## Background

A specialist maker of small motors sells through dealers to builders of camera gimbals, pan-tilt heads and light robot joints. These customers need a hollow-shaft gimbal motor that carries the camera and holds it still, with cables passing along its axis. They add their own driver, leads and, if they want one, an angle encoder. It is a middle-priced product, made at 3,000 a year.

## Goals

- From 24 V: 0.20 N m continuously at 450 rpm, on no more than 1 A and 22 W; 0.49 N m peak for a few seconds; at least 900 rpm unloaded.
- Endless rotation both ways, smooth at low speed, with no play in rotation.
- Carry a balanced 2.3 kg camera: 23 N at the output face, in any direction.
- Take a 12.5 mm slip ring, 11 mm deep, from the output end, and pass a 5 mm cable bundle through the rear.
- Let an optional magnetic encoder read the angle from behind.
- Let the customer solder and replace three supply leads without opening the motor.

## Constraints

- At most 55 mm in diameter, 21 mm long and 125 g.
- Rear: the host's flat metal frame has a 30 mm central opening and a notch for the leads. Four M2.5 screws on a 38.5 mm circle, at 45° to the leads, enter 2.5 mm. The motor's own live metal must not touch this frame.
- Encoder board: three M2 screws on a 26 mm circle, 52° either side of the leads and 165° counter-clockwise from them, seen from behind.
- Output: M3 screws entering 3 mm, four on a 25 mm circle and four on a 22 mm circle turned by 45°.
- Dry use at −10 to 40 °C; no sealing rating.

---

## What the targets fix

- **Motor constant.** 0.20 N m from 1 A allows at most 9.55 / 0.20 = 48 rpm/V. 900 rpm from 24 V needs at least 37.5 rpm/V. I aim at 43 rpm/V, which is 0.222 N m/A.
- **Losses.** 0.20 N m at 450 rpm is 9.4 W of output. Of the 22 W, 12.6 W remain for all losses.
- **Worst load.** 23 N sideways at the output face tips the rotor. Along the axis, the same 23 N may push or pull.

## Turning a camera without play

| Layout | At the brief's limits | Verdict |
|---|---|---|
| Small motor with gears | 0.1° of backlash moves a 10° view, 4,000 pixels wide, by 40 pixels | lost |
| Direct drive, magnets inside | With the same 6.7 mm core depth and a 1 mm housing, a 55 × 21 mm motor matches the torque, but scales to about 155 g | too heavy |
| Direct drive, magnets outside | Air gap at the largest radius; 49 × 19 mm | chosen |

The core has 24 slots against 28 magnets. This pairing gives 168 small cogging steps a turn, where 12 slots and 14 magnets give 84. Fourteen poles would also carry twice the flux each, so the yoke and the outer ring would both need double the depth.

## Flux path and 54 turns

The magnets are 10 × 3.5 × 1 mm, grade N35H, behind a 0.5 mm air gap. With 1.19 T remanence and 0.05 mm of adhesive, the gap field is 1.19 / (1 + 1.05 × 0.55) = 0.75 T. Half a magnet's flux returns through the 1.25 mm steel ring: 0.75 × 1.75 / 1.25 = 1.05 T, well short of saturation.

Each tooth takes 54 turns of 0.25 mm wire in three layers of 18. A layer occupies 4.75 mm, which fits between tooth root and shoe. At the root, neighbouring coils stay about 1 mm apart, leaving room for wires that cross below the end turns.

Two phases in series hold 864 turns of about 25.2 mm, or 22 m. With 0.22 mm of copper that is 10 ohms. I estimate 43 rpm/V for this winding, still to be tested. Then:

- 0.20 N m takes 0.9 A and loses 0.9² × 10 = 8.1 W in copper at 20 °C. In continuous use, warm copper and weaker warm magnets raise this loss.
- 450 rpm at that torque needs 450 / 43 + 9 = 19.5 V.
- Stall draws 2.4 A, or 0.53 N m without saturation. With saturation I estimate 0.49 N m, so the peak has no margin. That is at 20 °C; at 40 °C copper has 8% more resistance, which leaves 2.2 A and about 0.46 N m. Fewer turns of thicker wire, and a longer core if they don't suffice, have to be worked out for a hot winding, within 48 rpm/V, 21 mm and 125 g.

## One bearing in the core, one in the plate

Stacking the bearings beyond the winding would take 11.5 + 4 + 4 mm, plus a 1 mm output web and 1 mm collar. That is 21.5 mm before any running clearance. So only the rear bearing sits beyond the winding, in the plate. The front one lies inside the tube that carries the core. Both are 15 × 21 × 4 mm, with their centres 8.2 mm apart.

With 23 N at the output face, the front bearing carries 23 × 16 / 8.2 = 45 N and the rear one 22 N. Bearings of this size have a catalogue static rating of about 580 N. The hub bends most at the front bearing: 23 N × 7.8 mm / 165 mm³ = 1.1 MPa.

Play must be taken out without crushing these thin bearings. A collar tightened to 1 N m makes roughly 1 / (0.2 × 0.013) = 385 N. If it clamped through the balls, that would exceed a quarter of their static rating, the usual limit along the axis for such thin bearings. Instead the collar stops on the hub's end, and a wave washer alone sets the preload: 87 N/mm × 0.4 mm = 35 N. This exceeds the 23 N push. A pull goes directly to the rear bearing's ledge, making 58 N there with the preload.

A harder push flattens the washer after 0.15 mm, while the seam between drum and plate is 0.25 mm. A shim under the front inner ring is picked for each motor to hold the washer's height.

## Wires out through a flat face

Fixed flying leads would suit few customers and could not be replaced from outside. A small terminal board has an inner row for the winding and an outer row for the customer. It lies in a 1.8 mm pocket; solder and screw heads end 0.5 mm below the frame.

Each phase is one unbroken wire through eight coils, twelve of the 24 coils being wound in reverse. Three sleeved leads rise through a window to the board. The other ends meet in a star joint between two coils. The highest crossing wire stays 0.3 mm below the rear plate. No motor wire crosses from stator to rotor.

The hub is bored 12.6 mm for the slip ring, and the collar 6 mm for the cable bundle. The collar also holds a ring magnet, magnetised across its diameter, for the encoder.

## Pieces at 3,000 motors a year

| Piece | Material | Process and what it asks |
|---|---|---|
| Base, front cap, collar | aluminium 6061-T6 | turned from bar, milled, anodised; related seats cut in one chucking |
| 28 laminations | electrical steel M270-35A | progressive die, since 84,000 sheets a year pay for it; welded and epoxy coated |
| 12 coils, 12 reverse coils | copper | wound directly on the teeth by a flyer, then varnished |
| Rotor ring | mild steel S235 | turned from tube, bore left bare for bonding |
| Phase board | FR4 | etched, drilled, routed |
| Bearings, washer, shim, magnets, screws, sleeves | steel, neodymium, glass braid | bought |

Casting the base and cap would still leave every bearing fit, seat and thread to machine, so bar suits this volume.

## Building and servicing

1. Weld and coat the stack, wind it, join the star, stand up the leads and varnish.
2. Press the rear bearing into the base. Bond the core on the tube; a flat clocks it.
3. Drop the board over the leads, screw it down and solder.
4. Bond the ring to the cap. Slide the magnets into the cap's comb and bond them.
5. Fit washer and front bearing in the base, and the shim on the hub. Guide the rotor in slowly against the magnets' pull.
6. Tighten the collar with a screwdriver through the hub, then bond the sensor magnet.

Customers can resolder the outer pads at any time. The inner rings are bonded to the hub, so changing bearings is factory work.

## Check against the brief

The model that follows has neither the stronger winding nor the thermal cut-outs yet, and can't be released without both.

| Target | Verdict |
|---|---|
| 0.20 N m at 450 rpm, 1 A, 22 W | to be tested; 0.9 A and 17.5 W expected at 20 °C before iron loss; current and power of the hot motor have to be worked out before release |
| 0.49 N m peak | missed at 40 °C: about 0.46 N m; at 20 °C to be tested, no margin |
| 900 rpm unloaded | to be tested; about 1,030 expected |
| Endless, no play | met: no gears, stops or crossing wires; bearings preloaded |
| Smooth at low speed | to be tested |
| 23 N in any direction at the output face | met: 45 N sideways, 58 N axially at the bearings; a camera centred 40 mm beyond the face would put 157 N on the front bearing, to be tested |
| Slip ring, cable bundle | met: 12.6 mm bore, 12.2 mm deep; 6 mm at the rear |
| Encoder | holes and magnet provided; signal to be tested |
| Leads replaceable | met: outer pads reached from behind |
| 55 × 21 mm, 125 g | met: 49 × 19 mm, 112 g |
| Frame, encoder and output screws | met: all circles and angles; M2.5 and M3 threads blind and deeper than the screws |
| Live metal off the frame | met: 0.5 mm |
| −10 to 40 °C | to be tested: frame cooling when hot, bearing drag when cold |
| Middle price | not costed |

I accept these trade-offs:

- The shim must be picked by hand for each motor.
- The wall between board pocket and rear bearing is only 0.75 mm, and thinner at the chamfered mouth.
- The collar stands 1 mm proud and turns, so the frame's opening must stay clear.
- Nothing holds the camera when the power is off.
- There is no temperature sensor, so the driver must limit peak torque to seconds.

One risk I don't accept: if the driver sets no such limit, a stalled motor takes 58 W, and more with the stronger winding, and can burn a hand. Thermal cut-outs in two of the three star ends must break the current; their rating, and room for them beside the coils, have to be worked out.

design.py (build123d, millimetres) builds the pieces and their assembly, and ends with product, the parts list, where each made piece names the folder of its shop programs. Its other words: bodies: what moves as one, the first standing still; joins: how the copies of a body hold; joints: a tree, each at 0 in the pose drawn; flexible: thin and springy; cables: drawn only; order: each copy with the way it comes from, and how far; show: about six seconds of the product at work; stands: false if it is held, hung or bolted down; mounted: what a wall, door or bench holds; part_of: the larger machine; in_place: wound, tied or threaded where it sits; carries: the load of its use; yearly: how many are made in a year; spec: the ratings, loads, sizes and flows of such a product; drives: what moves each axis; tools: tool points with their payload; tolerances: datums, sizes and fits that matter, by piece.

FILE: design.py
"""Hollow-shaft gimbal motor, 4310 class: a direct-drive outrunner with 24 slots and 28 poles, lying on its output face."""
import math

from build123d import *


# Outside
MOTOR_D, BODY_H = 49, 18
SEAM = 0.25  # running gap between base and drum
LEAD_IN, EDGE_BREAK = 0.3, 0.1
RELIEF_W, RELIEF_DEPTH = 0.8, 0.15  # grooves at the shoulders of core and shim

# Ball bearings 6702ZZ; their C3 clearance outlasts the press and the aluminium's shrinking in the cold
BEARING_BORE, BEARING_D, BEARING_W, BEARING_EDGE = 15, 21, 4, 0.2
INNER_RING_D, OUTER_RING_BORE, SHIELD_GAP = 16.8, 19.6, 0.05
SHIELD = [(9.7, 0.3), (9.6, 0.1), (9.4, 0.1), (9.1, 0.2)]  # radius, depth below the face
CRIMPS, CRIMP_R, CRIMP_W = 11, 9.55, 0.3  # notches in each shield's rolled rim
SHIM_BORE, SHIM_T = 15.1, 0.2  # picked from 0.1 to 0.7, to keep the wave washer at its fitted height whatever the bearings' width and play
# The wave washer alone preloads the bearings: 87 N/mm from free to fitted gives 35 N, more than the load's 23 N.
# It goes flat before the seam can close
WAVE_BORE, WAVE_D, WAVE_T, WAVES, WAVE_FREE, WAVE_FITTED = 17.6, 20.6, 0.25, 4, 0.8, 0.4

# Stator core
SLOTS, SHEETS, SHEET_T = 24, 28, 0.35
CORE_D, CORE_BORE, CORE_FLAT, CORE_Z = 43.4, 30, 14.75, 2.4  # the front cap's pad runs inside its bore
TOOTH_W, TOOTH_ROOT, TOOTH_NECK, TOOTH_HORN = 1.5, 16, 20.95, 21.05
SLOT_MOUTH, SLOT_R, SLOT_OVERRUN = 1.3, 0.2, 0.3
WELD_NOTCH_D, WELD_NOTCHES, WELD_START = 0.8, 3, 0  # keep the stack's weld beads out of the bore
EPOXY = 0.1  # insulating coat in the slots and on the teeth's end faces
CORE_H = SHEETS * SHEET_T
CORE_TOP = CORE_Z + CORE_H
TOOTH_PITCH = 360 / SLOTS

# Winding: 54 turns a tooth
WIRE_D = 0.25  # 0.22 of copper under its enamel, taken as solid copper
LAYERS, LAYER_TURNS = 3, 18  # every coil starts at the tooth's root and finishes, on top, at its tip
COIL_R, COIL_T = 0.3, 0.6
WINDING = "AabBCcaABbcC" * 2  # lower case: a reverse coil, wound the other way round its tooth
FIRST_TOOTH = -120
COIL_ROOT, COIL_BUILD, COIL_L = TOOTH_ROOT + EPOXY, LAYERS * WIRE_D, (LAYER_TURNS + 1) * WIRE_D
COIL_W, COIL_H = TOOTH_W + 2 * EPOXY, CORE_H + 2 * EPOXY  # its window
COIL_TOP = CORE_TOP + EPOXY + COIL_BUILD
SLEEVE_D, SLEEVE_BORE, SLEEVE_H, SLEEVE_RUN, SLEEVE_R, SLEEVE_SPREAD = 0.9, 0.4, 3.8, 1.5, 1.2, 60
SLEEVE_DROP = SLEEVE_H - SLEEVE_D / 2
STAR_D, STAR_L, STAR_R, STAR_SLOT = 1.5, 6, 18.5, 21.5  # tucked between two coils

# Base
PLATE_T, STEP_D, STEP_H, RIM_CHAMFER = 3, 47.6, 0.4, 0.25
DECK_D, DECK_T = 45.5, 4.4  # inside the drum the plate is thick enough for blind frame holes
SEAT_D, SEAT_LIMITS = BEARING_D - 0.01, [-0.005, 0.016]  # 21 K7 for the rear 6702 outer ring
SLIDING_SEAT_D = BEARING_D + 0.01  # G6: the front outer ring follows the wave washer
LEDGE_D, SHOULDER_D = 19.8, 31.2
BOND_LINE = 0.04  # between tube and core
MOUNT_PCD, MOUNT_M, MOUNT_PITCH, MOUNT_SINK, MOUNT_HOLES, MOUNT_START = 38.5, 2.5, 0.45, 3, 4, 45
MOUNT_THREAD, MOUNT_DRILL = 3.2, 3.9  # screws enter 2.5, clear of the tap's lead; blind, so that a longer one stops short of the winding
ENCODER_PCD, ENCODER_M, ENCODER_PITCH, ENCODER_SINK, ENCODER_ANGLES = 26, 2, 0.4, 2.5, (75, 218, 322)
ENCODER_THREAD, ENCODER_DRILL, DRILL_POINT = 2.8, 3.6, 140  # blind
POCKET_DEPTH, POCKET_PLAY = 1.8, 0.15  # sunk until solder and screw heads end 0.5 below the mounting face
WINDOW_W, WINDOW_H, WINDOW_R, WINDOW_DEPTH = 8, 10, 1.6, 4.6  # lets the leads up and clears the pads
LEAD_FLAT = 13.8  # the upright leads pass along it as the core goes on
SHOULDER_DEPTH = BODY_H - CORE_TOP
TUBE_D, TUBE_FLAT = CORE_BORE - 2 * BOND_LINE, CORE_FLAT - BOND_LINE

# Phase board
BOARD_W, BOARD_H, BOARD_R, BOARD_T, BOARD_Y = 16, 11, 2, 0.8, -16.9
PAD_W, PAD_PITCH = 1.5, 2.54
INNER_PAD_L, INNER_ROW, OUTER_PAD_L, OUTER_ROW = 3.2, 3.3, 3.6, -2.4
TRACK_W, TRACK_H = 1.4, 0.15  # the mask lies over each track as a low ridge
PAD_HOLES = [(-1.2, 0.4), (0, 0.5), (1.2, 0.4)]  # along each outer pad: place, diameter
LEAD_HOLE_D, LEAD_HOLE_Y = 0.8, 2.45  # wide enough to drop over the three lead ends at once; under the solder
FIXING_SPAN, FIXING_D = 11.7, 1.8
SOLDER_H, TINNING_H = 0.5, 0.1
PAD_XS = [k * PAD_PITCH for k in (-1, 0, 1)]
FIXING_XS = [k * FIXING_SPAN / 2 for k in (-1, 1)]
BOARD_Z = BODY_H - POCKET_DEPTH

# Board screws, low head
SCREW_M, SCREW_PITCH, SCREW_L, HEAD_D, HEAD_H = 1.6, 0.35, 2.5, 2.8, 0.5
SOCKET_AF, SOCKET_DEPTH, SOCKET_MOUTH = 0.9, 0.9, 2.1

# Drive magnets and the steel ring that closes their flux
POLES, AIR_GAP, MAGNET_BOND = 28, 0.5, 0.05
MAGNET_L, MAGNET_W, MAGNET_T = 10, 3.5, 1
MAGNET_Z = CORE_Z + (CORE_H - MAGNET_L) / 2
MAGNET_R = CORE_D / 2 + AIR_GAP
RING_BORE = 2 * (MAGNET_R + MAGNET_T + MAGNET_BOND)

# Front cap
FLANGE_T, FLANGE_CHAMFER, WEB_T, PAD_T, PAD_D = 0.8, 0.5, 1, 5.3, 29
SPIGOT_D = RING_BORE - 0.04  # bonded; the play takes up the aluminium's growth at 80 C
COMB_BORE, COMB_Z, COMB_SLOT = 2 * MAGNET_R, 5.6, MAGNET_W + 0.1  # it guides a third of each magnet's length
HUB_BORE, HUB_H = 12.6, 17.3  # the bore takes a 12.5 slip ring; the end is the collar's stop, and sets the seam
HUB_D = BEARING_BORE - 0.02  # f6: it slides into both 6702 inner rings without loading the balls, and is bonded under preload
HUB_M, HUB_PITCH, HUB_THREAD_L = 13, 0.5, 6
OUTPUT_M, OUTPUT_PITCH, OUTPUT_SINK, OUTPUT_HOLES = 3, 0.5, 3.4, 4
OUTPUT_THREAD, OUTPUT_DRILL = 4, 4.8  # screws enter 2.5 to 3.2, clear of the tap's lead; blind, so that a longer one stops short of the stator
OUTPUT_CIRCLES = [(25, 0), (22, 45)]  # bolt circle, first hole's angle
RING_H = BODY_H - PLATE_T - SEAM - FLANGE_T
FRONT_BEARING_Z, REAR_BEARING_Z = COMB_Z + SHIM_T, BODY_H - BEARING_W
FRONT_SEAT_DEPTH = BEARING_W + WAVE_FITTED
BASE_H, TUBE_L = BODY_H - FRONT_BEARING_Z, CORE_TOP - FRONT_BEARING_Z

# Collar and sensor magnet
COLLAR_D, COLLAR_H, COLLAR_BORE, COLLAR_CHAMFER = 17, 1, 6, 0.2
PILOT_D, PILOT_L = BEARING_BORE - 0.04, BODY_H - HUB_H  # centres the collar in the rear inner ring, and seats on the hub's end
NECK_D, NECK_L, COLLAR_L, FUNNEL = 12.2, 1.5, 5.8, 0.5  # thread relief, length below the flange, cable funnel
DRIVER_W, DRIVER_L, DRIVER_DEPTH = 1.7, 10.6, 1.2  # for a 1.6 x 9 screwdriver, which reaches it through the hub
SENSOR_D, SENSOR_T, SENSOR_EDGE = 9.5, 2, 0.25
SENSOR_SEAT_D = SENSOR_D + 0.1

UP = (Align.CENTER, Align.CENTER, Align.MIN)
DOWN = (Align.CENTER, Align.CENTER, Align.MAX)


def polar(r, angle):
    return r * math.cos(math.radians(angle)), r * math.sin(math.radians(angle))


def rims(part, *places):
    """The round edges about the axis at these (diameter, z)."""
    return [e for e in part.edges().filter_by(GeomType.CIRCLE) for d, z in places
            if abs(2 * e.radius - d) < 1e-3 and (e.arc_center - Vector(0, 0, z)).length < 1e-3]


MOUNT_SPOTS = [polar(MOUNT_PCD / 2, MOUNT_START + k * 360 / MOUNT_HOLES) for k in range(MOUNT_HOLES)]
ENCODER_SPOTS = [polar(ENCODER_PCD / 2, a) for a in ENCODER_ANGLES]
WELD_SPOTS = [polar(CORE_BORE / 2, WELD_START + k * 360 / WELD_NOTCHES) for k in range(WELD_NOTCHES)]
FIXING_SPOTS = [(x, BOARD_Y) for x in FIXING_XS]
OUTPUT_SPOTS = [polar(d / 2, a + k * 360 / OUTPUT_HOLES) for d, a in OUTPUT_CIRCLES for k in range(OUTPUT_HOLES)]


def make_base():
    """Rear plate with the tube that carries core and bearings. Origin: the middle of the mounting face."""
    with BuildPart() as base:
        # Plate, deck, core shoulder and tube
        Cylinder(STEP_D / 2, STEP_H, align=DOWN)
        with Locations((0, 0, -STEP_H)):
            Cylinder(MOTOR_D / 2, PLATE_T - STEP_H, align=DOWN)
        Cylinder(DECK_D / 2, DECK_T, align=DOWN)
        Cylinder(SHOULDER_D / 2, SHOULDER_DEPTH, align=DOWN)
        Cylinder(TUBE_D / 2 - RELIEF_DEPTH, SHOULDER_DEPTH + RELIEF_W, align=DOWN)
        with Locations((0, 0, -BASE_H)):
            Cylinder(TUBE_D / 2, TUBE_L - RELIEF_W, align=UP)
            # Two bearing seats with a ledge between them
            Cylinder(LEDGE_D / 2, BASE_H, align=UP, mode=Mode.SUBTRACT)
            Cylinder(SLIDING_SEAT_D / 2, FRONT_SEAT_DEPTH, align=UP, mode=Mode.SUBTRACT)
        Cylinder(SEAT_D / 2, BEARING_W, align=DOWN, mode=Mode.SUBTRACT)
        chamfer(rims(base, (STEP_D, 0), (MOTOR_D, -STEP_H)), RIM_CHAMFER)
        chamfer(rims(base, (SEAT_D, 0), (SLIDING_SEAT_D, -BASE_H), (TUBE_D, -BASE_H), (DECK_D, -DECK_T)), LEAD_IN)
        chamfer(rims(base, (MOTOR_D, -PLATE_T)), EDGE_BREAK)
        # The flat that clocks the core and takes its torque, and the leads' flat opposite
        with Locations((0, TUBE_FLAT, -BASE_H)):
            Box(TUBE_D, TUBE_D, TUBE_L, align=(Align.CENTER, Align.MIN, Align.MIN), mode=Mode.SUBTRACT)
        with Locations((0, -LEAD_FLAT, -BASE_H)):
            Box(TUBE_D, TUBE_D, BASE_H - DECK_T, align=(Align.CENTER, Align.MAX, Align.MIN), mode=Mode.SUBTRACT)
        # Board pocket and lead window
        with BuildSketch(), Locations((0, BOARD_Y)):
            RectangleRounded(BOARD_W + 2 * POCKET_PLAY, BOARD_H + 2 * POCKET_PLAY, BOARD_R + POCKET_PLAY)
        extrude(amount=-POCKET_DEPTH, mode=Mode.SUBTRACT)
        chamfer(base.faces().sort_by(Axis.Z)[-1].inner_wires().sort_by(Axis.Y)[0].edges(), EDGE_BREAK)
        with BuildSketch(), Locations((0, BOARD_Y)):
            RectangleRounded(WINDOW_W, WINDOW_H, WINDOW_R)
        extrude(amount=-WINDOW_DEPTH, mode=Mode.SUBTRACT)
        # Tapped holes: frame, optional encoder board, phase board
        with Locations(*MOUNT_SPOTS):
            CounterSinkHole(MOUNT_M / 2, MOUNT_SINK / 2, MOUNT_THREAD, 90)
            Hole((MOUNT_M - MOUNT_PITCH) / 2, MOUNT_DRILL)
        drill_r = (ENCODER_M - ENCODER_PITCH) / 2
        with Locations(*ENCODER_SPOTS):
            CounterSinkHole(ENCODER_M / 2, ENCODER_SINK / 2, ENCODER_THREAD, 90)
            Hole(drill_r, ENCODER_DRILL)
            with Locations((0, 0, -ENCODER_DRILL)):
                Cone(0, drill_r, drill_r / math.tan(math.radians(DRILL_POINT / 2)), align=DOWN, mode=Mode.SUBTRACT)
        with Locations(*[(x, y, -POCKET_DEPTH) for x, y in FIXING_SPOTS]):
            CounterSinkHole(SCREW_M / 2, SCREW_M / 2 + EDGE_BREAK, DECK_T - POCKET_DEPTH, 90)
    return base.part


def slot_outline():
    """Corners of one slot about +x: root, under the shoe, horn, mouth, and back along the other tooth."""
    sin, cos = math.sin(math.radians(TOOTH_PITCH / 2)), math.cos(math.radians(TOOTH_PITCH / 2))
    flank = [(x * cos + TOOTH_W / 2 * sin, x * sin - TOOTH_W / 2 * cos) for x in (TOOTH_ROOT, TOOTH_NECK)]
    half = flank + [(TOOTH_HORN, SLOT_MOUTH / 2), (CORE_D / 2 + SLOT_OVERRUN, SLOT_MOUTH / 2)]
    return [(x, -y) for x, y in half] + half[::-1]


def make_lamination():
    """One sheet of the stator core. Origin: the middle of its underside."""
    with BuildSketch() as slot:
        Polygon(*slot_outline(), align=None)
        fillet(slot.vertices(), SLOT_R)
    with BuildPart() as lamination:
        with BuildSketch():
            Circle(CORE_D / 2)
            Circle(CORE_BORE / 2, mode=Mode.SUBTRACT)
            with Locations((0, CORE_FLAT)):
                Rectangle(CORE_BORE / 2, CORE_BORE / 2 - CORE_FLAT, align=(Align.CENTER, Align.MIN))
            with Locations(*WELD_SPOTS):
                Circle(WELD_NOTCH_D / 2, mode=Mode.SUBTRACT)
            with PolarLocations(0, SLOTS, FIRST_TOOTH + TOOTH_PITCH / 2):
                add(slot.sketch, mode=Mode.SUBTRACT)
        extrude(amount=SHEET_T)
    return lamination.part


def make_coil():
    """The turns on one tooth, counter-clockwise as seen from its tip. The tooth runs along +z from its root; +y is the rear."""
    inside, outside = (COIL_BUILD - COIL_T) / 2, (COIL_BUILD + COIL_T) / 2
    with BuildPart() as coil:
        with BuildSketch():
            RectangleRounded(COIL_W + 2 * outside, COIL_H + 2 * outside, COIL_R + outside)
            RectangleRounded(COIL_W + 2 * inside, COIL_H + 2 * inside, COIL_R + inside, mode=Mode.SUBTRACT)
        extrude(amount=COIL_L)
        fillet(coil.faces().filter_by(Axis.Z).edges(), COIL_T / 2 - 0.01)
    return coil.part


def make_reverse_coil():
    """The same turns, wound clockwise."""
    forward = make_coil()
    with BuildPart() as coil:
        mirror(forward, about=Plane.YZ)
    return coil.part


def make_lead_sleeve():
    """Sleeving on a phase lead, varnished stiff. It stands upright under the origin, and its foot lies on the yoke along +x."""
    with BuildPart() as sleeve:
        with BuildLine(Plane.XZ):
            FilletPolyline((0, 0), (0, -SLEEVE_DROP), (SLEEVE_RUN, -SLEEVE_DROP), radius=SLEEVE_R)
        with BuildSketch():
            Circle(SLEEVE_D / 2)
            Circle(SLEEVE_BORE / 2, mode=Mode.SUBTRACT)
        sweep()
    return sleeve.part


def make_star_joint():
    """The three phase ends, soldered together in a shrink sleeve."""
    with BuildPart() as star:
        Cylinder(STAR_D / 2, STAR_L, align=UP)
        fillet(star.edges().filter_by(GeomType.CIRCLE), EDGE_BREAK)
    return star.part


def make_phase_board():
    """Terminal board: the winding ends on the inner row (+y), the user's leads on the outer row."""
    with BuildPart() as board:
        with BuildSketch():
            RectangleRounded(BOARD_W, BOARD_H, BOARD_R)
            with Locations(*[(x, 0) for x in FIXING_XS]):
                Circle(FIXING_D / 2, mode=Mode.SUBTRACT)
            with Locations(*[(x, LEAD_HOLE_Y) for x in PAD_XS]):
                Circle(LEAD_HOLE_D / 2, mode=Mode.SUBTRACT)
            for along, d in PAD_HOLES:
                with Locations(*[(x, OUTER_ROW + along) for x in PAD_XS]):
                    Circle(d / 2, mode=Mode.SUBTRACT)
        extrude(amount=BOARD_T)
        # Three tracks from row to row
        with BuildSketch(Plane.XZ.offset(-INNER_ROW)):
            for x in PAD_XS:
                with BuildLine():
                    crown = SagittaArc((x - TRACK_W / 2, BOARD_T), (x + TRACK_W / 2, BOARD_T), TRACK_H)
                    Line(crown @ 1, crown @ 0)
                make_face()
        extrude(amount=INNER_ROW - OUTER_ROW)
        # The pads stay flat
        with BuildSketch(Plane.XY.offset(BOARD_T)):
            for row, length in ((INNER_ROW, INNER_PAD_L), (OUTER_ROW, OUTER_PAD_L)):
                with Locations(*[(x, row) for x in PAD_XS]):
                    SlotOverall(length, PAD_W, rotation=90)
        extrude(amount=BOARD_T, mode=Mode.SUBTRACT)
    return board.part


def make_solder_joint():
    """The bead of solder on an inner pad."""
    with BuildPart() as bead:
        with BuildSketch():
            SlotOverall(INNER_PAD_L, PAD_W, rotation=90)
        extrude(amount=SOLDER_H)
        fillet(bead.edges().group_by(Axis.Z)[-1], SOLDER_H - EDGE_BREAK)
    return bead.part


def make_pad_tinning():
    """The solder that an outer pad comes with, ready for the user's lead."""
    with BuildPart() as tinning:
        with BuildSketch():
            SlotOverall(OUTER_PAD_L, PAD_W, rotation=90)
            for along, d in PAD_HOLES:
                with Locations((0, along)):
                    Circle(d / 2, mode=Mode.SUBTRACT)
        extrude(amount=TINNING_H)
    return tinning.part


def make_board_screw():
    """Origin: the middle of the head's underside."""
    with BuildPart() as screw:
        Cylinder(HEAD_D / 2, HEAD_H, align=UP)
        Cylinder(SCREW_M / 2, SCREW_L, align=DOWN)
        fillet(rims(screw, (HEAD_D, HEAD_H)), 2 * EDGE_BREAK)
        chamfer(rims(screw, (SCREW_M, -SCREW_L)), SCREW_PITCH / 2)
        with BuildSketch(Plane.XY.offset(HEAD_H)):
            RegularPolygon(SOCKET_AF / 2, 6, major_radius=False)
        extrude(amount=-SOCKET_DEPTH, mode=Mode.SUBTRACT)
        with Locations((0, 0, HEAD_H)):
            Cone(0, SOCKET_MOUTH / 2, HEAD_H, align=DOWN, mode=Mode.SUBTRACT)
    return screw.part


def make_outer_ring():
    """The outer ring of a 6702ZZ with both shields."""
    lip = [(OUTER_RING_BORE / 2, 0), *SHIELD, (INNER_RING_D / 2 + SHIELD_GAP, SHIELD[-1][1])]
    with BuildPart() as ring:
        with BuildSketch(Plane.XZ):
            Polygon((BEARING_D / 2, 0), (BEARING_D / 2, BEARING_W), *[(r, BEARING_W - z) for r, z in lip], *lip[::-1], align=None)
        revolve(axis=Axis.Z)
        chamfer(rims(ring, (BEARING_D, 0), (BEARING_D, BEARING_W)), BEARING_EDGE)
        with Locations((0, 0, 0), (0, 0, BEARING_W)), PolarLocations(CRIMP_R, CRIMPS):
            Box(OUTER_RING_BORE - 2 * CRIMP_R - EDGE_BREAK, CRIMP_W, 2 * SHIELD[0][1], mode=Mode.SUBTRACT)
    return ring.part


def make_inner_ring():
    """The inner ring of a 6702ZZ."""
    with BuildPart() as ring:
        Cylinder(INNER_RING_D / 2, BEARING_W, align=UP)
        Hole(BEARING_BORE / 2)
        chamfer(rims(ring, (BEARING_BORE, 0), (BEARING_BORE, BEARING_W)), BEARING_EDGE)
    return ring.part


def make_shim():
    """A hard seat for the front inner ring."""
    with BuildPart() as shim:
        Cylinder(INNER_RING_D / 2, SHIM_T, align=UP)
        Hole(SHIM_BORE / 2)
    return shim.part


def make_wave_washer():
    """As fitted between the base's ledge and the front outer ring. Its troughs lie on z = 0."""
    rise, angles = (WAVE_FITTED - WAVE_T) / 2, [k * 30 / WAVES for k in range(12 * WAVES)]
    with BuildPart() as washer:
        with BuildLine() as edges:
            for d in (WAVE_BORE, WAVE_D):
                Spline(*[(*polar(d / 2, a), rise - polar(rise, WAVES * a)[0]) for a in angles], periodic=True)
        add(Solid.extrude(Face.make_surface_from_curves(*edges.edges()), (0, 0, WAVE_T)))
    return washer.part


def make_front_cap():
    """Output flange with the hollow hub, and a comb that spaces the magnets. Origin: the middle of the output face."""
    with BuildPart() as seat:
        with BuildSketch(Plane.YZ):
            half = [(COMB_SLOT / 2, MAGNET_Z), (COMB_SLOT / 2, COMB_Z - LEAD_IN), (COMB_SLOT / 2 + 2 * LEAD_IN, COMB_Z + LEAD_IN)]
            Polygon(*half, *[(-y, z) for y, z in half[::-1]], align=None)
        extrude(amount=2 * MAGNET_T, both=True)
    with BuildPart() as cap:
        # Flange and spigot, dished for the end turns
        Cylinder(MOTOR_D / 2, FLANGE_T, align=UP)
        Cylinder(SPIGOT_D / 2, COMB_Z, align=UP)
        with Locations((0, 0, WEB_T)):
            Cylinder(COMB_BORE / 2, COMB_Z, align=UP, mode=Mode.SUBTRACT)
        # Pad for the output threads, bearing shoulder and hub
        Cylinder(PAD_D / 2, PAD_T, align=UP)
        Cylinder(INNER_RING_D / 2, COMB_Z, align=UP)
        Cylinder(HUB_D / 2 - RELIEF_DEPTH, COMB_Z + RELIEF_W, align=UP)
        with Locations((0, 0, HUB_H)):
            Cylinder(HUB_D / 2, HUB_H - COMB_Z - RELIEF_W, align=DOWN)
            Hole(HUB_BORE / 2)
            Hole(HUB_M / 2, HUB_THREAD_L)
        chamfer(rims(cap, (MOTOR_D, 0)), FLANGE_CHAMFER)
        chamfer(rims(cap, (SPIGOT_D, COMB_Z), (HUB_D, HUB_H), (HUB_BORE, 0)), LEAD_IN)
        chamfer(rims(cap, (HUB_M, HUB_H)), EDGE_BREAK)
        # One seat for each magnet, with a lead-in on both flanks
        with PolarLocations(RING_BORE / 2, POLES):
            add(seat.part, mode=Mode.SUBTRACT)
        # Eight blind M3 for the load
        with Locations(*[Location((x, y, 0), (180, 0, 0)) for x, y in OUTPUT_SPOTS]):
            CounterSinkHole(OUTPUT_M / 2, OUTPUT_SINK / 2, OUTPUT_THREAD, 90)
            Hole((OUTPUT_M - OUTPUT_PITCH) / 2, OUTPUT_DRILL)
    return cap.part


def make_rotor_ring():
    """The drum. Origin: the middle of the end that sits on the cap."""
    with BuildPart() as ring:
        Cylinder(MOTOR_D / 2, RING_H, align=UP)
        Hole(RING_BORE / 2)
        chamfer(rims(ring, (RING_BORE, 0)), LEAD_IN)
        chamfer(rims(ring, (MOTOR_D, RING_H), (RING_BORE, RING_H)), EDGE_BREAK)
    return ring.part


def make_drive_magnet():
    """An arc magnet on +x, about the motor's axis."""
    with BuildPart() as magnet:
        with BuildSketch():
            Circle(MAGNET_R + MAGNET_T)
            Circle(MAGNET_R, mode=Mode.SUBTRACT)
            Rectangle(RING_BORE, MAGNET_W, align=(Align.MIN, Align.CENTER), mode=Mode.INTERSECT)
        extrude(amount=MAGNET_L)
        chamfer(magnet.edges().filter_by(Axis.Z), EDGE_BREAK)
    return magnet.part


def make_collar():
    """Seats on the hub's end at 1 N m, backs the rear inner ring and carries the sensor magnet. Origin: the middle of the flange's underside."""
    with BuildPart() as collar:
        Cylinder(COLLAR_D / 2, COLLAR_H, align=UP)
        Cylinder(PILOT_D / 2, PILOT_L, align=DOWN)
        Cylinder(NECK_D / 2, COLLAR_L, align=DOWN)
        with Locations((0, 0, -COLLAR_L)):
            Cylinder(HUB_M / 2, COLLAR_L - PILOT_L - NECK_L, align=UP)
        with Locations((0, 0, COLLAR_H)):
            CounterBoreHole(COLLAR_BORE / 2, SENSOR_SEAT_D / 2, SENSOR_T)
        chamfer(rims(collar, (COLLAR_D, COLLAR_H), (PILOT_D, -PILOT_L)), COLLAR_CHAMFER)
        chamfer(rims(collar, (SENSOR_SEAT_D, COLLAR_H), (HUB_M, -COLLAR_L)), LEAD_IN)
        chamfer(rims(collar, (COLLAR_BORE, -COLLAR_L)), FUNNEL)
        with BuildSketch(Plane.XY.offset(-COLLAR_L)):
            SlotOverall(DRIVER_L, DRIVER_W)
        extrude(amount=DRIVER_DEPTH, mode=Mode.SUBTRACT)
    return collar.part


def make_sensor_magnet():
    """Target of the optional encoder, magnetised across its diameter."""
    with BuildPart() as magnet:
        Cylinder(SENSOR_D / 2, SENSOR_T, align=UP)
        Hole(COLLAR_BORE / 2)
        chamfer(rims(magnet, (SENSOR_D, 0), (SENSOR_D, SENSOR_T)), SENSOR_EDGE)
        chamfer(rims(magnet, (COLLAR_BORE, 0), (COLLAR_BORE, SENSOR_T)), EDGE_BREAK)
    return magnet.part


# Wiring: one level of wire lies on the rear end turns, and what crosses it runs below, in the slots
START_R, START_Z = COIL_ROOT - WIRE_D / 2, CORE_TOP + EPOXY + WIRE_D / 2
FINISH_R, FINISH_Z = COIL_ROOT + COIL_L - WIRE_D, COIL_TOP + WIRE_D / 2
WIRE_BEND, ENTRY = 1.2, 0.2  # radius; share of a tooth pitch from a tooth's middle to its edge
PHASES = [[k for k, letter in enumerate(WINDING) if letter.upper() == phase] for phase in "ABC"]
FORWARD_TEETH = [k for k, letter in enumerate(WINDING) if letter.isupper()]
REVERSE_TEETH = [k for k, letter in enumerate(WINDING) if letter.islower()]


def tooth_angle(tooth):
    return FIRST_TOOTH + tooth * TOOTH_PITCH


def on_tooth(tooth, r, z):
    """A place over a tooth, with its z running out along the tooth and its y pointing to the rear."""
    outward = polar(1, tooth_angle(tooth))
    return Location(Plane((*polar(r, tooth_angle(tooth)), z), x_dir=(-outward[1], outward[0], 0), z_dir=(*outward, 0)))


def wire(points):
    """A run of winding wire through (point, direction)."""
    return {"d": WIRE_D, "finish": "copper", "through": [["stator", list(p), list(Vector(way).normalized())] for p, way in points]}


def course(tooth, r, z, heading, dip=0):
    """A point of a wire and its direction: heading 0 runs round the core toward the next tooth, 90 toward the axis."""
    return Vector(*polar(r, tooth_angle(tooth)), z), Vector(*polar(1, tooth_angle(tooth) + 90 + heading), -dip)


def quarter(start, heading, toward, radius):
    """A quarter circle that leaves start along heading and ends along toward."""
    return [(start + (heading * sin + toward * (1 - cos)) * radius, heading * cos + toward * sin) for cos, sin in (polar(1, a) for a in (0, 45, 90))]


def jumper(first, last):
    """From one coil's finish to the next one's start: down the slot to a neighbour, else in a spiral over the end turns."""
    start = course(last - ENTRY, START_R, START_Z, 0)
    if last == first + 1:
        slot = first + 0.5
        return wire([course(first, FINISH_R, FINISH_Z, 0), course(first + 2 * ENTRY, FINISH_R - WIRE_D, FINISH_Z - WIRE_D, 35, 0.5),
                     course(slot, FINISH_R - 2 * WIRE_BEND, START_Z, 90), course(slot, START_R + WIRE_BEND, START_Z, 90), start])
    slope = (FINISH_R - START_R) / (last - ENTRY - first)
    radii = {k: FINISH_R - slope * (k - first) for k in range(first, last)}
    return wire([*[course(k, r, FINISH_Z, math.degrees(math.atan(slope / (r * math.radians(TOOTH_PITCH))))) for k, r in radii.items()], start])


def sleeve_place(phase):
    """Under the phase's lead hole, with its foot turned toward its first coil."""
    return Location((PAD_XS[phase], BOARD_Y + LEAD_HOLE_Y, CORE_TOP + SLEEVE_H), (phase - 1) * SLEEVE_SPREAD - 90)


def lead(phase):
    """From the start of the phase's first coil along the yoke, up the sleeve and through the board into its solder joint."""
    plane, tooth, side = Plane(sleeve_place(phase)), PHASES[phase][0], phase - 1
    foot = plane.from_local_coords((SLEEVE_R, 0, -SLEEVE_DROP))
    bend = quarter(foot, -plane.x_dir, plane.z_dir, SLEEVE_R)
    run = [course(tooth - side * ENTRY, START_R, START_Z, 90 + side * 80), course(tooth - side / 2, SHOULDER_D / 2, foot.Z, 90 + side * 90)]
    end = Vector(plane.origin.X, plane.origin.Y, BOARD_Z + BOARD_T + SOLDER_H / 2)
    return wire([*(run if side else [course(tooth, COIL_ROOT, foot.Z, 90)]), *bend, (end, plane.z_dir)])


def star_tail(phase):
    """From the finish of the phase's last coil over the end turns, and down into the star joint."""
    start = Vector(*polar(FINISH_R, tooth_angle(PHASES[phase][-1])), FINISH_Z)
    star = Vector(*polar(STAR_R, tooth_angle(STAR_SLOT)), FINISH_Z)
    out, drop = (star - start).normalized(), FINISH_Z - CORE_TOP
    return wire([(start, out), *quarter(star - out * drop, out, Vector(0, 0, -1), drop)])


if __name__ == "__main__":
    lamination, coil, reverse_coil, magnet = make_lamination(), make_coil(), make_reverse_coil(), make_drive_magnet()
    outer_ring, inner_ring = make_outer_ring(), make_inner_ring()
    sleeve, screw, bead, tinning = make_lead_sleeve(), make_board_screw(), make_solder_joint(), make_pad_tinning()
    assembly = Compound(children=[
        Location((0, 0, BODY_H)) * make_base(),  # Base-1
        *[Location((0, 0, CORE_Z + k * SHEET_T)) * lamination for k in (0, SHEETS - 1)],  # End lamination
        *[Location((0, 0, CORE_Z + k * SHEET_T)) * lamination for k in range(1, SHEETS - 1)],  # Lamination
        *[on_tooth(k, COIL_ROOT, CORE_Z + CORE_H / 2) * coil for k in FORWARD_TEETH],  # Coil
        *[on_tooth(k, COIL_ROOT, CORE_Z + CORE_H / 2) * reverse_coil for k in REVERSE_TEETH],  # Reverse coil
        Location((*polar(STAR_R, tooth_angle(STAR_SLOT)), CORE_TOP - STAR_L)) * make_star_joint(),  # Star joint-1
        *[sleeve_place(k) * sleeve for k in range(len(PHASES))],  # Lead sleeve
        Location((0, BOARD_Y, BOARD_Z)) * make_phase_board(),  # Phase board-1
        *[Location((x, y, BOARD_Z + BOARD_T)) * screw for x, y in FIXING_SPOTS],  # Board screw
        *[Location((x, BOARD_Y + INNER_ROW, BOARD_Z + BOARD_T)) * bead for x in PAD_XS],  # Solder joint
        *[Location((x, BOARD_Y + OUTER_ROW, BOARD_Z + BOARD_T)) * tinning for x in PAD_XS],  # Pad tinning
        *[Location((0, 0, z)) * outer_ring for z in (REAR_BEARING_Z, FRONT_BEARING_Z)],  # Bearing outer ring
        *[Location((0, 0, z)) * inner_ring for z in (REAR_BEARING_Z, FRONT_BEARING_Z)],  # Bearing inner ring
        Location((0, 0, FRONT_BEARING_Z + BEARING_W)) * make_wave_washer(),  # Wave washer-1
        Location() * make_front_cap(),  # Front cap-1
        Location((0, 0, FLANGE_T)) * make_rotor_ring(),  # Rotor ring-1
        *[Location((0, 0, MAGNET_Z), k * 360 / POLES) * magnet for k in range(0, POLES, 2)],  # North magnet
        *[Location((0, 0, MAGNET_Z), k * 360 / POLES) * magnet for k in range(1, POLES, 2)],  # South magnet
        Location((0, 0, COMB_Z)) * make_shim(),  # Shim-1
        Location((0, 0, BODY_H)) * make_collar(),  # Collar-1
        Location((0, 0, BODY_H + COLLAR_H - SENSOR_T)) * make_sensor_magnet(),  # Sensor magnet-1
    ])


def copies(name, count):
    return [f"{name}-{k + 1}" for k in range(count)]


STACK = ["End lamination-1", *copies("Lamination", SHEETS - 2), "End lamination-2"]
ON_TUBE = [sheet for k, sheet in enumerate(STACK) if FRONT_BEARING_Z + LEAD_IN < CORE_Z + k * SHEET_T < CORE_TOP - RELIEF_W - SHEET_T]
COIL_ON = dict(zip(FORWARD_TEETH + REVERSE_TEETH, copies("Coil", len(FORWARD_TEETH)) + copies("Reverse coil", len(REVERSE_TEETH))))
COILS = list(COIL_ON.values())
MAGNETS = copies("North magnet", POLES // 2) + copies("South magnet", POLES // 2)
SLEEVES, SCREWS = copies("Lead sleeve", len(PHASES)), copies("Board screw", len(FIXING_XS))
SOLDER = copies("Solder joint", len(PHASES)) + copies("Pad tinning", len(PHASES))
BEARING = "ball bearing 6702ZZ C3 15 x 21 x 4"
ANODISED = "#46474e anodised"
ABOVE, BELOW = [0, 0, 1], [0, 0, -1]

product = {
    "name": "Hollow-shaft gimbal motor 4310",
    "yearly": 3000,
    "pieces": {
        "Base": {"folder": "base", "material": "aluminium 6061-T6", "finish": ANODISED},
        "Lamination": {"folder": "lamination", "material": "electrical steel M270-35A", "finish": "steel"},
        "End lamination": {"folder": "lamination", "material": "electrical steel M270-35A", "finish": "#1f7a55 paint"},
        # A phase is one unbroken wire, wound on the teeth by a flyer that turns back for each reverse coil.
        # It is flexible only until it is varnished
        "Coil": {"folder": "coil", "material": "copper", "finish": "copper", "flexible": True},
        "Reverse coil": {"folder": "reverse_coil", "material": "copper", "finish": "copper", "flexible": True},
        "Phase board": {"folder": "phase_board", "material": "FR4", "finish": "#26262b plastic"},
        "Front cap": {"folder": "front_cap", "material": "aluminium 6061-T6", "finish": ANODISED,
                      "threads": [{"male": False, "d": HUB_M, "pitch": HUB_PITCH, "from": [0, 0, HUB_H], "to": [0, 0, HUB_H - HUB_THREAD_L]}]},
        "Rotor ring": {"folder": "rotor_ring", "material": "mild steel S235", "finish": "#3f3f46 paint"},
        "Collar": {"folder": "collar", "material": "aluminium 6061-T6", "finish": ANODISED,
                   "threads": [{"male": True, "d": HUB_M, "pitch": HUB_PITCH, "from": [0, 0, -PILOT_L - NECK_L], "to": [0, 0, -COLLAR_L]}]},
        "Bearing outer ring": {"bought": BEARING, "material": "bearing steel 100Cr6", "finish": "chrome", "grams": 2.1},
        "Bearing inner ring": {"bought": BEARING, "material": "bearing steel 100Cr6", "finish": "chrome", "grams": 1.3},
        "Shim": {"bought": "shim washer 15.1 x 16.8 x 0.2", "material": "spring steel", "finish": "steel", "grams": 0.07},
        "Wave washer": {"bought": f"wave washer {WAVE_BORE} x {WAVE_D} x {WAVE_T}, {WAVES} waves, free height {WAVE_FREE}, 35 N at {WAVE_FITTED}",
                        "material": "spring steel", "finish": "steel", "grams": 0.18},
        "North magnet": {"bought": "arc magnet N35H 10 x 3.5 x 1, north inside", "material": "neodymium", "finish": "nickel", "grams": 0.26},
        "South magnet": {"bought": "arc magnet N35H 10 x 3.5 x 1, south inside", "material": "neodymium", "finish": "nickel", "grams": 0.26},
        "Sensor magnet": {"bought": "ring magnet N35H 9.5 x 6 x 2, diametral", "material": "neodymium", "finish": "nickel", "grams": 0.63},
        "Board screw": {"bought": "low-head socket screw M1.6x2.5", "material": "steel", "finish": "blackened steel", "grams": 0.06,
                        "threads": [{"male": True, "d": SCREW_M, "pitch": SCREW_PITCH, "from": [0, 0, 0], "to": [0, 0, -SCREW_L]}]},
        "Solder joint": {"bought": "tin solder wire 0.8 mm, SAC305", "material": "tin", "finish": "chrome", "grams": 0.02},
        "Pad tinning": {"bought": "tin solder wire 0.5 mm, SAC305", "material": "tin", "finish": "chrome", "grams": 0.003},
        "Lead sleeve": {"bought": "glass-braid sleeving 0.4 x 0.9", "material": "fabric", "finish": "white plastic", "grams": 0.004},
        # The winder twists and solders the three ends; only solder and shrink sleeve are bought
        "Star joint": {"bought": "solder splice in shrink sleeve 1.5 x 6", "material": "tin", "finish": "black plastic", "grams": 0.03},
    },
    "bodies": {
        "stator": ["Base-1"],
        "rotor": ["Front cap-1", "Rotor ring-1", *MAGNETS, "Shim-1", *copies("Bearing inner ring", 2), "Collar-1", "Sensor magnet-1"],
    },
    "joins": [
        *[[a, b, "weld"] for a, b in zip(STACK, STACK[1:])],
        *[[sheet, "Base-1", "glue"] for sheet in ON_TUBE],
        *[[c, STACK[-1], "glue"] for c in COILS],  # varnish
        ["Star joint-1", COIL_ON[int(STAR_SLOT)], "glue"],
        *[[s, STACK[-1], "glue"] for s in SLEEVES],  # varnish
        *[[b, "Phase board-1", "solder"] for b in SOLDER],
        # A light press against the ledge, and retaining compound for when the base is hot
        ["Bearing outer ring-1", "Base-1", "press"],
        *[[ring, "Front cap-1", "glue"] for ring in copies("Bearing inner ring", 2)],  # retaining compound, cured under the preload
        ["Collar-1", "Front cap-1", "glue"],  # thread lock
        ["Rotor ring-1", "Front cap-1", "glue"],
        *[[m, "Rotor ring-1", "glue"] for m in MAGNETS],  # wicked in once all 28 stand in the comb
        ["Sensor magnet-1", "Collar-1", "glue"],
        *[[s, "Base-1", "glue"] for s in SCREWS],  # thread lock
    ],
    "joints": [{"name": "spin", "type": "hinge", "on": "stator", "moves": "rotor", "at": [0, 0, BODY_H / 2], "axis": [0, 0, 1]}],
    # Direct drive, 43 rpm/V: 1028 rpm unloaded at 24 V, 0.2 N m at 0.9 A, and the peak torque near stall, for seconds.
    "drives": [{"joint": "spin", "by": ["Coil-1", "North magnet-1"], "rated": 0.2, "peak": 0.49, "speed": 1028 * 6, "brake": False}],
    "tools": [{"on": "Front cap-1", "at": [0, 0, 0], "payload_kg": 2.3}],
    # One rail: three phases from the host's field-oriented driver, 24 V, 0.9 A rated, 2.4 A stalled, soldered to the outer pads.
    # Each phase: outer pad, track, inner pad, sleeved lead, eight coils in series, star joint; 10 ohms between two pads.
    # A flat frame, bored to clear the bearing, lies 0.5 off all live solder; it needs a notch only for the user's own leads.
    # There is no brake, fan or sensor lead. The host's encoder reads the ring magnet, and its fuse and stop circuit lie before the driver.
    # The rated loss of 8 W leaves through core, tube and plate into the host's frame.
    "cables": [
        *[lead(k) for k in range(len(PHASES))],
        *[jumper(a, b) for teeth in PHASES for a, b in zip(teeth, teeth[1:])],
        *[star_tail(k) for k in range(len(PHASES))],
    ],
    "order": [
        {"group": "wound core", "steps": [
            {"put": STACK[:1]},
            *[{"put": [sheet], "from": ABOVE, "travel": 10} for sheet in STACK[1:]],
            {"put": COILS, "in_place": "wound"},
            {"put": ["Star joint-1"], "from": ABOVE, "travel": 10},
            # Sleeved in the open, tinned, and varnished upright in a jig at the pads' pitch
            {"put": SLEEVES, "in_place": "threaded"},
        ]},
        {"group": "bell", "steps": [
            {"put": ["Front cap-1"]},
            {"put": ["Rotor ring-1"], "from": ABOVE, "travel": 25},
            {"put": MAGNETS, "from": ABOVE, "travel": 20},
            {"put": ["Shim-1"], "from": ABOVE, "travel": 20},
        ]},
        {"put": ["Base-1"]},
        {"put": ["Bearing outer ring-1", "Bearing inner ring-1"], "from": ABOVE, "travel": 15},
        {"put": ["@wound core"], "from": BELOW, "travel": 25},  # the three leads rise through the window
        {"put": ["Phase board-1"], "from": ABOVE, "travel": 10},  # over their ends, as over pins
        {"put": SCREWS, "from": ABOVE, "travel": 10},
        {"put": SOLDER, "in_place": "poured"},  # melted on with an iron
        {"put": ["Wave washer-1"], "from": BELOW, "travel": 15},
        {"put": ["Bearing outer ring-2", "Bearing inner ring-2"], "from": BELOW, "travel": 15},
        {"put": ["@bell"], "from": BELOW, "travel": 30},
        {"put": ["Collar-1"], "from": ABOVE, "travel": 15},
        {"put": ["Sensor magnet-1"], "from": ABOVE, "travel": 10},
    ],
    "show": [
        {"move": {"spin": 90}, "seconds": 1},
        {"move": {"spin": -90}, "seconds": 1.5},
        {"move": {"spin": 720}, "seconds": 3.5, "steady": True},
    ],
    "carries": [{"on": ["Front cap-1"], "newtons": 23}],
    "stands": False,
    "mounted": ["Base-1"],
    "part_of": "camera gimbal",
    "tolerances": {"Base": {"features": [{"at": [SEAT_D / 2, 0, -BEARING_W / 2], "size": SEAT_LIMITS}]}},
    "spec": {
        "size": [MOTOR_D, MOTOR_D, BODY_H + COLLAR_H], "grams": 112, "volts": 24, "watts": 22,
        "mates": [["Base-1", f"PCD {MOUNT_PCD}"], *[["Front cap-1", f"PCD {d}"] for d, _ in OUTPUT_CIRCLES]],
        "loads": [{"joint": "spin", "newton_metres": 0.49}, {"on": "Front cap-1", "newtons": 23, "way": [1, 0, 0], "at": [0, 0, 0]}],
    },
}
